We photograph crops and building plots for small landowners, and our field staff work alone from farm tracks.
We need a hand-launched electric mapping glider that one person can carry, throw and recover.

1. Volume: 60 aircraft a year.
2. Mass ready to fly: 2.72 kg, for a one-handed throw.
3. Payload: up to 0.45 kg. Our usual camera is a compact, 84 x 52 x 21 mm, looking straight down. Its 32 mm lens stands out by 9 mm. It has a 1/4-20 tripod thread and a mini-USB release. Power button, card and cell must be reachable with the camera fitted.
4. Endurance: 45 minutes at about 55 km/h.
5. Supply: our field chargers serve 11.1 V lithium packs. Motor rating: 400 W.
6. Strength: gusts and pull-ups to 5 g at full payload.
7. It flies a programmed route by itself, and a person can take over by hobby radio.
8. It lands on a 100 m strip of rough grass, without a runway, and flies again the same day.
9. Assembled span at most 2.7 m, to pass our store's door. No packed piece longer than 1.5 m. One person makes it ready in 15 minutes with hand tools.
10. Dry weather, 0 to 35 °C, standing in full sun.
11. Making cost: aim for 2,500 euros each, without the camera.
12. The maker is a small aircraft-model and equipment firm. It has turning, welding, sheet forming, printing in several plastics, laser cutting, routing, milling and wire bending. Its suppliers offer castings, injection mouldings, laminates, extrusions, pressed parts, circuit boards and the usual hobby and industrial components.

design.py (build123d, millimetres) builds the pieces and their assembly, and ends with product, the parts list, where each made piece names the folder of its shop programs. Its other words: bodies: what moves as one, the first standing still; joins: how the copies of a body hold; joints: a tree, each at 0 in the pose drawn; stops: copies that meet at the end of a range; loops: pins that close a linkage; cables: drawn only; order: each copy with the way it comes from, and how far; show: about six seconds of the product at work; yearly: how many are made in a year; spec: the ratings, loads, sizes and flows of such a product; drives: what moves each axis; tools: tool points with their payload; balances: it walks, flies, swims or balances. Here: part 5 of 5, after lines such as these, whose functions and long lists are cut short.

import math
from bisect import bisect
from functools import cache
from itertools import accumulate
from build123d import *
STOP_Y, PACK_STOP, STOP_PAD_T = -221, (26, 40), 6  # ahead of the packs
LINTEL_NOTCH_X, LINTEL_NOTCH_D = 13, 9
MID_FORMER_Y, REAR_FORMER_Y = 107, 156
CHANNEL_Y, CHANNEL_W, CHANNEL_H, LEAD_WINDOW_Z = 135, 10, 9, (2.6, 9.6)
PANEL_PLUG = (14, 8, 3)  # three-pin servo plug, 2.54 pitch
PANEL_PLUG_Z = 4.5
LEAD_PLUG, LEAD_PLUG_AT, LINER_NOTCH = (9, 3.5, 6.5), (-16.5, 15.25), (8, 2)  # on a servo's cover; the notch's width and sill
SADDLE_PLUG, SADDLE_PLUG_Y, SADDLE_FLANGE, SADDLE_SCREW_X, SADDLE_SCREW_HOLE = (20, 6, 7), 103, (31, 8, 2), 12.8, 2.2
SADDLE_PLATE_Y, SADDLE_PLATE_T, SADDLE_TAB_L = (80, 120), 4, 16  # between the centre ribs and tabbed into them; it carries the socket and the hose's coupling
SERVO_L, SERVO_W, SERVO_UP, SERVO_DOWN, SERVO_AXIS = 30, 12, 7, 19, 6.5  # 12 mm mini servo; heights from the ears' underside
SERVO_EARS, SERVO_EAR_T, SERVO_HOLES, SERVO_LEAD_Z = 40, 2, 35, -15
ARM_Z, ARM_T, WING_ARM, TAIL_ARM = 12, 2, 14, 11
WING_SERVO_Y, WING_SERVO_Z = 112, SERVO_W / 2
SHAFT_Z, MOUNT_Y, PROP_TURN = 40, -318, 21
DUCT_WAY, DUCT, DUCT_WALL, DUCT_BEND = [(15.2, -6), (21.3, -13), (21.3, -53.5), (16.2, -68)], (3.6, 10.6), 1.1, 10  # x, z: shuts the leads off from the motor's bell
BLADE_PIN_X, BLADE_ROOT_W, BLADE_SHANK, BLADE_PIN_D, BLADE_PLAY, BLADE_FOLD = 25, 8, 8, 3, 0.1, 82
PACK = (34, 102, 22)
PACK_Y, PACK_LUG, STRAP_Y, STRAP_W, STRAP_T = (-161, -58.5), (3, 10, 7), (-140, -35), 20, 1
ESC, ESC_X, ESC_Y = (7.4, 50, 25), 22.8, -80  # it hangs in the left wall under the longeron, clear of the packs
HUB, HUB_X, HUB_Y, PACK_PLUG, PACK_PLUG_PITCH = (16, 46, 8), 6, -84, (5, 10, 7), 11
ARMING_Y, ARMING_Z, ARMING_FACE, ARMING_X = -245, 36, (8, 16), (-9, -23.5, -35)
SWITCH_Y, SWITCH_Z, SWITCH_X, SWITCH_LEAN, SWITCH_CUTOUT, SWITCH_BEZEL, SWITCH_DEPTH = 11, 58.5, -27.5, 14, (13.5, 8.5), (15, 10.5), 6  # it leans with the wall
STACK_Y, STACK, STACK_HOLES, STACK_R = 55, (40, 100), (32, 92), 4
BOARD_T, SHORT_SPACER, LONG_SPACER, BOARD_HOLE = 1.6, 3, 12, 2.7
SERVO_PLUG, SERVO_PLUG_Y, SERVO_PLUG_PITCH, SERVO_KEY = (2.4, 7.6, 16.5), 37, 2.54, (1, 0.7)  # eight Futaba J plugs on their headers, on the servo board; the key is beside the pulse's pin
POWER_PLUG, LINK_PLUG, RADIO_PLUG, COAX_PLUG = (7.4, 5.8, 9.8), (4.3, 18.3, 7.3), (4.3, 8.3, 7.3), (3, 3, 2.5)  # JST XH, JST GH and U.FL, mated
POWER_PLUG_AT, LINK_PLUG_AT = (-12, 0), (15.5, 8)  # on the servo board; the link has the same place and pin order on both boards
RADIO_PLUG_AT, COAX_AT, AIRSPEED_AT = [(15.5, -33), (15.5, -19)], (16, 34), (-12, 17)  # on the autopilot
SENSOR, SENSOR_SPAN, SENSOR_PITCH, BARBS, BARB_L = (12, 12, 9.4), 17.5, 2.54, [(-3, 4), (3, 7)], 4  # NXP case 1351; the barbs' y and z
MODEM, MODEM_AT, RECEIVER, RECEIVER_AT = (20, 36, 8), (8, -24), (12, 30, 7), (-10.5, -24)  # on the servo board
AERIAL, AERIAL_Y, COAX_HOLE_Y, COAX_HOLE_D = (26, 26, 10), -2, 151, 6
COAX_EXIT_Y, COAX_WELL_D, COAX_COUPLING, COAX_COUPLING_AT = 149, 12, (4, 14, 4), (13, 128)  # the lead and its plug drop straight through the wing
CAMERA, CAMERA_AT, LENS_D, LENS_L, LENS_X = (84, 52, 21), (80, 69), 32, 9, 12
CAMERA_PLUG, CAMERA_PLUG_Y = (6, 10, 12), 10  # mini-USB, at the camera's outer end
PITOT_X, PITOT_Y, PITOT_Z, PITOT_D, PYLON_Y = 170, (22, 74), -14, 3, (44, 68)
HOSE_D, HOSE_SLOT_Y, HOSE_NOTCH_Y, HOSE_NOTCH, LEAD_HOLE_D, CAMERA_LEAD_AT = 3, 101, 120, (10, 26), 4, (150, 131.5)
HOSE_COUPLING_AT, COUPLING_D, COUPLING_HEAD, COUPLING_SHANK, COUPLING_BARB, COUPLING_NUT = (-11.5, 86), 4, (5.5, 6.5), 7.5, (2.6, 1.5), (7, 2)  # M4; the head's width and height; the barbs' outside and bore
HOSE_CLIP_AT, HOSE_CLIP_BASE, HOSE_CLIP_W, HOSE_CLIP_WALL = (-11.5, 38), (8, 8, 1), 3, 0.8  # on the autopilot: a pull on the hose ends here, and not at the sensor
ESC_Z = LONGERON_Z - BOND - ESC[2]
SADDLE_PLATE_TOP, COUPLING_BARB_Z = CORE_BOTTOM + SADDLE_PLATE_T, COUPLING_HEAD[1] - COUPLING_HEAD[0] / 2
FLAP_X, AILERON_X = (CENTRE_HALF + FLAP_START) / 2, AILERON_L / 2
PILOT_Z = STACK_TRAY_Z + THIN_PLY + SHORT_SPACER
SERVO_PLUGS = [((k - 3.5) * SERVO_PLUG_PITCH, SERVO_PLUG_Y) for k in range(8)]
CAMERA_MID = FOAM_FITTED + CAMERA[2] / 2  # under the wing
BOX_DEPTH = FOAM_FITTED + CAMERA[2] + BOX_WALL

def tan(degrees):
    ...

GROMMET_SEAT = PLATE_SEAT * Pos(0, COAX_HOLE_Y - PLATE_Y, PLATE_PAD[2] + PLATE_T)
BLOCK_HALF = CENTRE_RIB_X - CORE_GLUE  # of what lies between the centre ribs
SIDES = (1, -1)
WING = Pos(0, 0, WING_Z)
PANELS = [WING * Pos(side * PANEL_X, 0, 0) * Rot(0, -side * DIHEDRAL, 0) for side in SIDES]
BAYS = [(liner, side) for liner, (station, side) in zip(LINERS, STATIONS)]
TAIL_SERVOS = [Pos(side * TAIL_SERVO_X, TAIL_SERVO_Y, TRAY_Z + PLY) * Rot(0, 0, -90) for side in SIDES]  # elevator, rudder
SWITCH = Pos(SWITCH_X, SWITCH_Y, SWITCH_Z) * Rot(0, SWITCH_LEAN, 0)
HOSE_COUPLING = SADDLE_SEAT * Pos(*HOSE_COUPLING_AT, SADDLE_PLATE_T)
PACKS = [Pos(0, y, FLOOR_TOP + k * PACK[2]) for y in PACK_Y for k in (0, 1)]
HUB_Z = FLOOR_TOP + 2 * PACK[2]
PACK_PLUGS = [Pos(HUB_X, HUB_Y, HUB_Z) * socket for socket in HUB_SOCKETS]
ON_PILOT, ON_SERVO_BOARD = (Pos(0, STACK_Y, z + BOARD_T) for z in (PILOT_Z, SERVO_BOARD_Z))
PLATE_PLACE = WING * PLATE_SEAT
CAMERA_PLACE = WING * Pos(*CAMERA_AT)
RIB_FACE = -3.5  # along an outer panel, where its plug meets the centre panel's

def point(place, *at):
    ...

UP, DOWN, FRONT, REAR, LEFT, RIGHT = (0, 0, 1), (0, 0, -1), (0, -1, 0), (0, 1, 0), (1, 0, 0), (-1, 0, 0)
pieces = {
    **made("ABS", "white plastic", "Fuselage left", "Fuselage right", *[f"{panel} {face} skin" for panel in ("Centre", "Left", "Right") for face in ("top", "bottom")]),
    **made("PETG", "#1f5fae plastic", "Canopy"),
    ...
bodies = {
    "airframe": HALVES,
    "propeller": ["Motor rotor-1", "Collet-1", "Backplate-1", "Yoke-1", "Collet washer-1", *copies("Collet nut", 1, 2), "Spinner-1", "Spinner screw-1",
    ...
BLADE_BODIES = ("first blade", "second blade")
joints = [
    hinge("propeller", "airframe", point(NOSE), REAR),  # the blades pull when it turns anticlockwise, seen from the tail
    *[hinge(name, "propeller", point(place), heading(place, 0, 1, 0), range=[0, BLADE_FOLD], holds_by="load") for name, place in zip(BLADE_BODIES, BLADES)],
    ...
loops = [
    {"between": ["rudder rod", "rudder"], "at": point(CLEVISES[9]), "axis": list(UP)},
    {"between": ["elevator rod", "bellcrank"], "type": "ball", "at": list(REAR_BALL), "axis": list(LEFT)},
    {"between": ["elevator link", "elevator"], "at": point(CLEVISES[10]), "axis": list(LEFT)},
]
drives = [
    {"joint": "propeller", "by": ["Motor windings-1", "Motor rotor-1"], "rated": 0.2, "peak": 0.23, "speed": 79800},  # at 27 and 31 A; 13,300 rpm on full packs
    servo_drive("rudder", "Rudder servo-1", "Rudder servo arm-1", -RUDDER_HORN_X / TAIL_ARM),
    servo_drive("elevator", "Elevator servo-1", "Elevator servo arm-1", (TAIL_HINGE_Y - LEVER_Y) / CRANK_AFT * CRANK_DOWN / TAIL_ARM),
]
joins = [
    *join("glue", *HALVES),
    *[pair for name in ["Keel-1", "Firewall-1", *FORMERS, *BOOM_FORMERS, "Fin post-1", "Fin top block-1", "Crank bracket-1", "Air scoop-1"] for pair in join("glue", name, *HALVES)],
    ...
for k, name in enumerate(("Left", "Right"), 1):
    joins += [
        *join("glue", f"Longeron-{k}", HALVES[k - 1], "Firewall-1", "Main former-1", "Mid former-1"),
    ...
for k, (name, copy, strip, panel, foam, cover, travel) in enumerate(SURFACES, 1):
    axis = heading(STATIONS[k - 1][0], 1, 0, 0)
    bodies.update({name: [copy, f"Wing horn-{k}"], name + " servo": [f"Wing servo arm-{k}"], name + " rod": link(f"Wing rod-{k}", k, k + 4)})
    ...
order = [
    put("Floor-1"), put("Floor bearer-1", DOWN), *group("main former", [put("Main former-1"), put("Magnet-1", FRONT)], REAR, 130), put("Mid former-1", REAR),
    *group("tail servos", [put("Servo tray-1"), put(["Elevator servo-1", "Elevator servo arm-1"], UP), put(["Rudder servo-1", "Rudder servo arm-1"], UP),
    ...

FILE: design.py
def course(radius, corners):
    """Points and directions of a way that runs straight from corner to corner of the airframe, with round bends."""
    corners = [Vector(*corner) for corner in corners]
    ways = [(b - a).normalized() for a, b in zip(corners, corners[1:])]
    stops = [(corners[0], ways[0])]
    for corner, before, after in zip(corners[1:], ways, ways[1:]):
        reach = radius * max(tan(before.get_angle(after) / 2), 0.15)
        stops += [(corner - before * reach, before), (corner + after * reach, after)]
    return [*stops, (corners[-1], ways[-1])]


def core_along(d, colour, stops):
    return {"d": d, "finish": colour, "through": [["airframe", [round(v, 2) for v in at], [round(v, 3) for v in way]] for at, way in stops]}


def cable(d, colour, *corners, bend=3.5):
    return core_along(d, colour, course(bend * d, corners))


def lead(d, colours, *corners):
    """Cores that lie side by side along one way."""
    spread = d / 2 / math.sin(math.pi / len(colours))
    stops = course(3.2 * d + spread, corners)
    sides = [stops[0][1].cross(Vector(UP if abs(stops[0][1].Z) < 0.9 else REAR)).normalized() * spread]
    for (_, before), (_, after) in zip(stops, stops[1:]):
        sides.append(sides[-1] - (before + after) * (sides[-1].dot(after) / (1 + before.dot(after))))
    return [core_along(d, colour, [(at + side.rotate(Axis((0, 0, 0), way), 360 * k / len(colours)), way) for (at, way), side in zip(stops, sides)])
            for k, colour in enumerate(colours)]


def servo_lead(*corners):
    return lead(SIGNAL_D, ("brown plastic", "red plastic", "orange plastic"), *corners)


def radio_lead(*corners):
    return lead(RADIO_D, ("black plastic", "red plastic", "yellow plastic", "green plastic"), *corners)


def within(place, *corners):
    return [point(place, *corner) for corner in corners]


RED, BLACK, YELLOW = "red rubber", "black rubber", "yellow rubber"
POWER_D, PACK_LEAD_D, SUPPLY_D, SIGNAL_D, RADIO_D = 3.2, 1.8, 1.4, 0.9, 0.7  # cores of 2.5, 1, 0.5, 0.14 and 0.08 mm2
RIBBON_T, COAX_D = 1, 1.1
DECK_Z, FLANK_X = HUB_Z + 3.5, PACK[0] / 2 + 2.8  # over the packs, and beside them
HUB_FRONT, HUB_REAR, ESC_FRONT, ESC_REAR = HUB_Y - HUB[1] / 2, HUB_Y + HUB[1] / 2, ESC_Y - ESC[1] / 2, ESC_Y + ESC[1] / 2
PLUS_Z, MINUS_Z, RISER_X = ARMING_Z - 4, ESC_Z + 14, FLANK_X + 0.7  # the controller's supply; where its leads pass between packs and longeron
HEADERS = dict(zip(("rudder", "right flap", "right aileron", "camera", "left aileron", "left flap", "throttle", "elevator"),
                   [point(ON_SERVO_BOARD, x, y, SERVO_PLUG[2]) for x, y in SERVO_PLUGS]))
WING_LEADS = {"right flap": 134.2, "right aileron": 137, "camera": CAMERA_LEAD_AT[1], "left aileron": 137, "left flap": 134.2}  # where each lies in the channel
LEAD_Z, SADDLE_LEAD_Z, HOSE_Y, HOSE_Z = 3.8, 5.8, 137.5, 7.2  # in the channel, and over the saddle plate
SERVO_LEAD_X, STACK_SIDE = -ARM_Z + SERVO_LEAD_Z, STACK[0] / 2 + 2
SWITCH_LUGS = [point(SWITCH, SWITCH_DEPTH + 2.5, y, 0) for y in (-3, 3)]
LOOP_Y, LOOP_SHIFT, LOOP_Z = 34, 8, (59, 66.5)  # slack that lets the wing be lifted by 100 to reach its plugs
HOSE_LOOP_X, HOSE_LOOP_Y, HOSE_LOOP_Z, HOSE_RISER_X = -18.5, 28, (47, 67.2), -23.5  # the hose's is a whole turn, and longer than the leads'
HEADER_TURN_Z, PILOT_HOSE_Z = HEADERS["camera"][2] + 3.7, PILOT_Z + BOARD_T + BARBS[0][1]
POWER_IN = point(ON_SERVO_BOARD, *POWER_PLUG_AT, POWER_PLUG[2])


def pack_lead(k, socket):
    x, y, z = point(PACK_PLUGS[socket], 0, 0, PACK_PLUG[2])
    lug = point(PACKS[k], 0.5 - FLANK_X, PACK[1] / 2 - PACK_LUG[1] * (k > 1), PACK[2] / 2)
    return lead(PACK_LEAD_D, (RED, BLACK), (x, y, z), (lug[0], y, z), (lug[0], y, lug[2]), lug)


def motor_lead(k, colour):
    z = SHAFT_Z + 3.4 * (k - 1)
    return cable(POWER_D, colour, (ESC_X, ESC_FRONT, z), (ESC_X, ESC_FRONT - 6, z), (FLANK_X, -128, z), (FLANK_X, STOP_Y, z),
                 *[(x, MOUNT_Y - along, z) for x, along in DUCT_WAY[::-1]], bend=DUCT_BEND / POWER_D)


def into_header(name):
    x, y, z = HEADERS[name]
    return (x, y, HEADER_TURN_Z), (x, y, z)


def into_lead_plug(k, y):
    """From the channel through the liner's notch, with a bight of slack that lets the cover down until a finger reaches the plug."""
    (place, side), (plug_x, plug_y) = BAYS[k], LEAD_PLUG_AT
    way = [(0, y - WING_SERVO_Y, LEAD_Z), (0, 14, LEAD_Z), (7.5, 6, 3), (7.5, -20, 3), (7.5, -20, 10), (7.5, 6, 10), (0, plug_y, 10), (-7.5, plug_y, 4.5), (plug_x + LEAD_PLUG[0] / 2, plug_y, 4.5)]
    return within(place, *[(side * x, y, z) for x, y, z in way])


def wing_servo_lead(place, side):
    x, y = LEAD_PLUG_AT
    return servo_lead(*within(place, (side * (x - LEAD_PLUG[0] / 2), y, 4.5), (side * SERVO_LEAD_X, y, 4.5), (side * SERVO_LEAD_X, SERVO_AXIS, WING_SERVO_Z)))


def out_of_saddle(name, z):
    x, rear = HEADERS[name][0], SADDLE_PLATE_Y[1]
    step = [(x, rear + 1, SADDLE_LEAD_Z), (x, rear + 7, z)] if z < SADDLE_LEAD_Z else []
    return within(WING, (x, SADDLE_PLUG_Y + SADDLE_PLUG[1] / 2, SADDLE_LEAD_Z), *step, (x, WING_LEADS[name], z))


def round_the_stack(at, height, end):
    """Up out of a plug on the autopilot, out past the servo board's left edge and in again."""
    x, y, z = point(ON_PILOT, *at, height)
    return (x, y, z), (x, y, z + 3.6), (STACK_SIDE, y, z + 3.6), (STACK_SIDE, *end[1:]), end


# Supply rails, and what hangs on them
# 11.1 V, 32 A peak: four 3S 2,100 mAh packs in parallel on the hub (8 A each by a twin lead and a 15 A fuse). Plus runs through the arming plug, which is the
#   motor's stop, to the 50 A speed controller; minus runs direct. Three 2.5 mm2 leads feed the motor, which has no encoder and brakes by its windings.
#   At the launch, on full packs of 12.6 V, it takes 28 A and 345 W; at 11.1 V, 24 A.
# 11.1 V, 2.4 A peak: the hub's 5 A outlet, through the 3 A avionics switch to the servo board, which has two regulators, each behind its own fuse, and
#   tells the autopilot the packs' voltage.
# 5 V, 5 A (3.6 A with all six stalled), 3 A fuse: the servos alone. Each has its own driver and potentiometer, and takes 5 V, ground and pulse by a
#   three-core lead: the tail's direct, the wing's through the saddle plug, the ailerons' through the panel plugs too. The throttle and the camera's
#   release have such leads as well; the motor stops when its pulse is lost.
# 5 V, 2 A (0.4 A drawn), 1 A fuse: the avionics alone, so that no servo can reset them. The ribbon takes it to the autopilot, pin for pin, and brings back
#   eight pulses. Modem and receiver take 0.2 A of it, each by a four-core lead from the autopilot.
# 3.3 V, 0.1 A: the autopilot's own regulator, for its processor, gyros, accelerometers, height sensor and GPS, whose aerial is fed along its coaxial lead.
#   The hose joins the pitot to the airspeed sensor; hose and coaxial lead part at couplings under the wing.
leads = [
    *[pack_lead(k, socket) for k, socket in enumerate((1, 0, 2, 3))],
    servo_lead((ESC_X, ESC_REAR, ESC_Z + 6), (RISER_X, -18, ESC_Z + 6), (RISER_X, -18, DECK_Z - 0.5), (LINTEL_NOTCH_X + 2.2, -13, DECK_Z - 0.5),
               (LINTEL_NOTCH_X + 2.2, SWITCH_Y, DECK_Z - 0.5), (LINTEL_NOTCH_X + 2.2, 78, HEADER_TURN_Z), *into_header("throttle")),
    *[servo_lead(*within(servo, (SERVO_AXIS, 0, SERVO_LEAD_Z), (SERVO_AXIS + 5.5, 0, SERVO_LEAD_Z), (SERVO_AXIS + 5.5, -side * 13, SERVO_LEAD_Z), (SERVO_AXIS + 5.5, -side * 13, 7)),
                 *[(side * 12.5, y, HEADER_TURN_Z) for y in (MID_FORMER_Y + 1, 98)], *into_header(name))
      for servo, side, name in zip(TAIL_SERVOS, SIDES, ("elevator", "rudder"))],
    *[servo_lead((HEADERS[name][0], SADDLE_PLUG_Y - SADDLE_PLUG[1] / 2, LOOP_Z[1]), *[(HEADERS[name][0] + LOOP_SHIFT, LOOP_Y, z) for z in LOOP_Z[::-1]], *into_header(name))
      for name in WING_LEADS],
    *[servo_lead(*out_of_saddle(name, LEAD_Z), *into_lead_plug(k, WING_LEADS[name])) for k, name in enumerate(("left flap", "right flap"))],
    *[servo_lead(*out_of_saddle(name, LEAD_Z), point(WING, side * (FLAP_X + 30), WING_LEADS[name], LEAD_Z),
                 *within(panel, (side * (RIB_FACE - PANEL_PLUG[0] - 12), CHANNEL_Y, PANEL_PLUG_Z + 0.5), (side * (RIB_FACE - PANEL_PLUG[0]), CHANNEL_Y, PANEL_PLUG_Z)))
      for panel, side, name in zip(PANELS, SIDES, ("left aileron", "right aileron"))],
    *[servo_lead(point(panel, side * (RIB_FACE + PANEL_PLUG[0]), CHANNEL_Y, PANEL_PLUG_Z), *into_lead_plug(k, CHANNEL_Y)) for k, panel, side in zip((2, 3), PANELS, SIDES)],
    *[wing_servo_lead(place, side) for place, side in BAYS],
    servo_lead(*out_of_saddle("camera", SADDLE_LEAD_Z), *within(WING, (*CAMERA_LEAD_AT, SADDLE_LEAD_Z), (*CAMERA_LEAD_AT, -CAMERA_MID), (CAMERA_LEAD_AT[0], CAMERA_AT[1] + CAMERA_PLUG_Y, -CAMERA_MID)),
               point(CAMERA_PLACE, CAMERA[0] / 2 + CAMERA_PLUG[2], CAMERA_PLUG_Y, -CAMERA_MID)),
    radio_lead(*round_the_stack(RADIO_PLUG_AT[1], RADIO_PLUG[2], point(ON_SERVO_BOARD, MODEM_AT[0], RADIO_PLUG_AT[1][1], MODEM[2] + 4)),
               point(ON_SERVO_BOARD, MODEM_AT[0], RADIO_PLUG_AT[1][1], MODEM[2])),
    radio_lead(*round_the_stack(RADIO_PLUG_AT[0], RADIO_PLUG[2], point(ON_SERVO_BOARD, RECEIVER_AT[0], RADIO_PLUG_AT[0][1], RECEIVER[2] + 4)),
               point(ON_SERVO_BOARD, RECEIVER_AT[0], RADIO_PLUG_AT[0][1], RECEIVER[2])),
]
cables = [
    *[wire for cores in leads for wire in cores],
    cable(POWER_D, RED, (HUB_X, HUB_FRONT, DECK_Z), (HUB_X + 1, -160, DECK_Z - 0.6), (HUB_X + 1, -222, HUB_Z + 2), (HUB_X + 1, ARMING_Y, ARMING_Z + 14),
          (ARMING_X[0], ARMING_Y, ARMING_Z + 4)),
    cable(POWER_D, RED, (ARMING_X[0], ARMING_Y, PLUS_Z), (5, ARMING_Y, PLUS_Z), (FLANK_X, STOP_Y - 2, PLUS_Z), (FLANK_X, -128, PLUS_Z), (ESC_X, ESC_FRONT - 6, PLUS_Z), (ESC_X, ESC_FRONT, PLUS_Z)),
    cable(POWER_D, BLACK, (HUB_X + 6, HUB_REAR, DECK_Z + 1), (RISER_X, -24, DECK_Z + 1), (RISER_X, -24, MINUS_Z), (ESC_X, ESC_REAR, MINUS_Z)),
    *[motor_lead(k, colour) for k, colour in enumerate((RED, YELLOW, BLACK))],  # their bullet plugs beside the front packs are not drawn
    cable(SUPPLY_D, RED, (0, HUB_REAR, DECK_Z), (0, HUB_REAR + 7, DECK_Z), (LINTEL_NOTCH_X - 2.4, -25, DECK_Z - 1), (LINTEL_NOTCH_X - 2.4, SWITCH_LUGS[0][1], DECK_Z - 1),
          (0, *SWITCH_LUGS[0][1:]), SWITCH_LUGS[0]),
    cable(SUPPLY_D, RED, SWITCH_LUGS[1], (POWER_IN[0] + 1.25, *SWITCH_LUGS[1][1:]), (POWER_IN[0] + 1.25, POWER_IN[1], DECK_Z - 4.5), (POWER_IN[0] + 1.25, *POWER_IN[1:])),
    cable(SUPPLY_D, BLACK, (3, HUB_REAR, DECK_Z), (3, HUB_REAR + 7, DECK_Z), (LINTEL_NOTCH_X - 0.6, -27, DECK_Z), (LINTEL_NOTCH_X - 0.6, SWITCH_Y + 1, DECK_Z),
          (POWER_IN[0] - 1.25, SWITCH_Y + 9, DECK_Z), (POWER_IN[0] - 1.25, POWER_IN[1], DECK_Z - 2), (POWER_IN[0] - 1.25, *POWER_IN[1:])),
    cable(RIBBON_T, "grey plastic", *round_the_stack(LINK_PLUG_AT, LINK_PLUG[2], point(ON_SERVO_BOARD, *LINK_PLUG_AT, LINK_PLUG[2] + 3.6)), point(ON_SERVO_BOARD, *LINK_PLUG_AT, LINK_PLUG[2]), bend=3.2),
    cable(COAX_D, BLACK, point(PLATE_PLACE, 0, AERIAL_Y + AERIAL[1] / 2 + 4, 5.3), point(WING * GROMMET_SEAT, 0, 0, 4),
          *within(WING, (0, COAX_EXIT_Y, 2), (0, COAX_EXIT_Y, -5.5), (COAX_COUPLING_AT[0], COAX_EXIT_Y - 5, -2), (COAX_COUPLING_AT[0], COAX_COUPLING_AT[1] + COAX_COUPLING[1] / 2, -2))),
    cable(COAX_D, BLACK, *within(WING, *[(COAX_COUPLING_AT[0], COAX_COUPLING_AT[1] - back, -2) for back in (COAX_COUPLING[1] / 2, COAX_COUPLING[1] - 2)]),
          (COAX_COUPLING_AT[0], MID_FORMER_Y + 2, LOOP_Z[1] - 2), (COAX_COUPLING_AT[0], SADDLE_PLUG_Y - 5, LOOP_Z[1] - 2), (18.5, 75, LOOP_Z[1]), (18.5, LOOP_Y, LOOP_Z[1]), (18.5, LOOP_Y, LOOP_Z[0] - 1.5),
          (STACK_SIDE, STACK_Y + COAX_AT[1], LOOP_Z[0] - 1.5), *within(ON_PILOT, (STACK_SIDE, COAX_AT[1], 1.7), (COAX_AT[0] + COAX_PLUG[0] / 2, COAX_AT[1], 1.7))),
    # The hoses end at the tips of the barbs that they are pushed over
    cable(HOSE_D, "clear", *within(WING, (PITOT_X, PITOT_Y[1], PITOT_Z), (PITOT_X, HOSE_SLOT_Y - 19, PITOT_Z), (PITOT_X, HOSE_SLOT_Y + 7, 5), (PITOT_X, HOSE_Y, HOSE_Z),
                                   (BLOCK_HALF, HOSE_Y, HOSE_Z), (HOSE_COUPLING_AT[0], HOSE_Y, SADDLE_PLATE_TOP + COUPLING_BARB_Z)),
          point(HOSE_COUPLING, 0, COUPLING_HEAD[0] / 2 + BARB_L, COUPLING_BARB_Z), bend=3.3),
    cable(HOSE_D, "clear", point(HOSE_COUPLING, 0, 0, -COUPLING_SHANK - BARB_L), (*HOSE_COUPLING_AT, HOSE_LOOP_Z[0]), (HOSE_LOOP_X, STACK_Y + 8, HOSE_LOOP_Z[0]),
          *[(HOSE_LOOP_X, HOSE_LOOP_Y, z) for z in HOSE_LOOP_Z], (HOSE_LOOP_X, STACK_Y + HOSE_CLIP_AT[1], HOSE_LOOP_Z[1]),
          *[(x, STACK_Y + HOSE_CLIP_AT[1], PILOT_HOSE_Z) for x in (HOSE_RISER_X, 8.5)],
          *within(ON_PILOT * Pos(*AIRSPEED_AT), (8.5 - AIRSPEED_AT[0], *BARBS[0]), (SENSOR[0] / 2 + BARB_L, *BARBS[0])), bend=3.3),
]

product = {
    "name": "Hand-launched mapping glider",
    "yearly": 60,
    "pieces": pieces, "bodies": bodies, "joins": joins, "joints": joints, "loops": loops, "drives": drives, "cables": cables, "order": order,
    "stops": [{"joint": name, "at": at, "between": [f"Blade-{k}", "Yoke-1"]} for k, name in enumerate(BLADE_BODIES, 1) for at in (0, BLADE_FOLD)],
    "tools": [{"on": "Camera box-1", "at": point(CAMERA_PLACE, LENS_X, 0, -BOX_DEPTH), "payload_kg": 0.45}],
    "balances": True,
    "show": [
        {"move": {"propeller": 1080, "elevator": 12}, "seconds": 1.2, "steady": True},
        {"move": {"propeller": 2160, "elevator": 0, "left aileron": 20, "right aileron": -12, "rudder": -25}, "seconds": 1.2, "steady": True},
        {"move": {"propeller": 3240, "elevator": -12, "left aileron": -12, "right aileron": 20, "rudder": 25}, "seconds": 1.2, "steady": True},
        {"move": {"propeller": 3600 + PROP_TURN, "elevator": 0, "left aileron": 0, "right aileron": 0, "rudder": 0}, "seconds": 1},
        {"move": {"first blade": 80, "second blade": 80, "left flap": -35, "right flap": -35, "elevator": 6}, "seconds": 1.2},
        {"move": {"left flap": 0, "right flap": 0, "elevator": 15}, "seconds": 0.6},
    ],
    "spec": {"size": [2440, 1220, None], "grams": 2720, "volts": 11.1, "watts": 400},
}
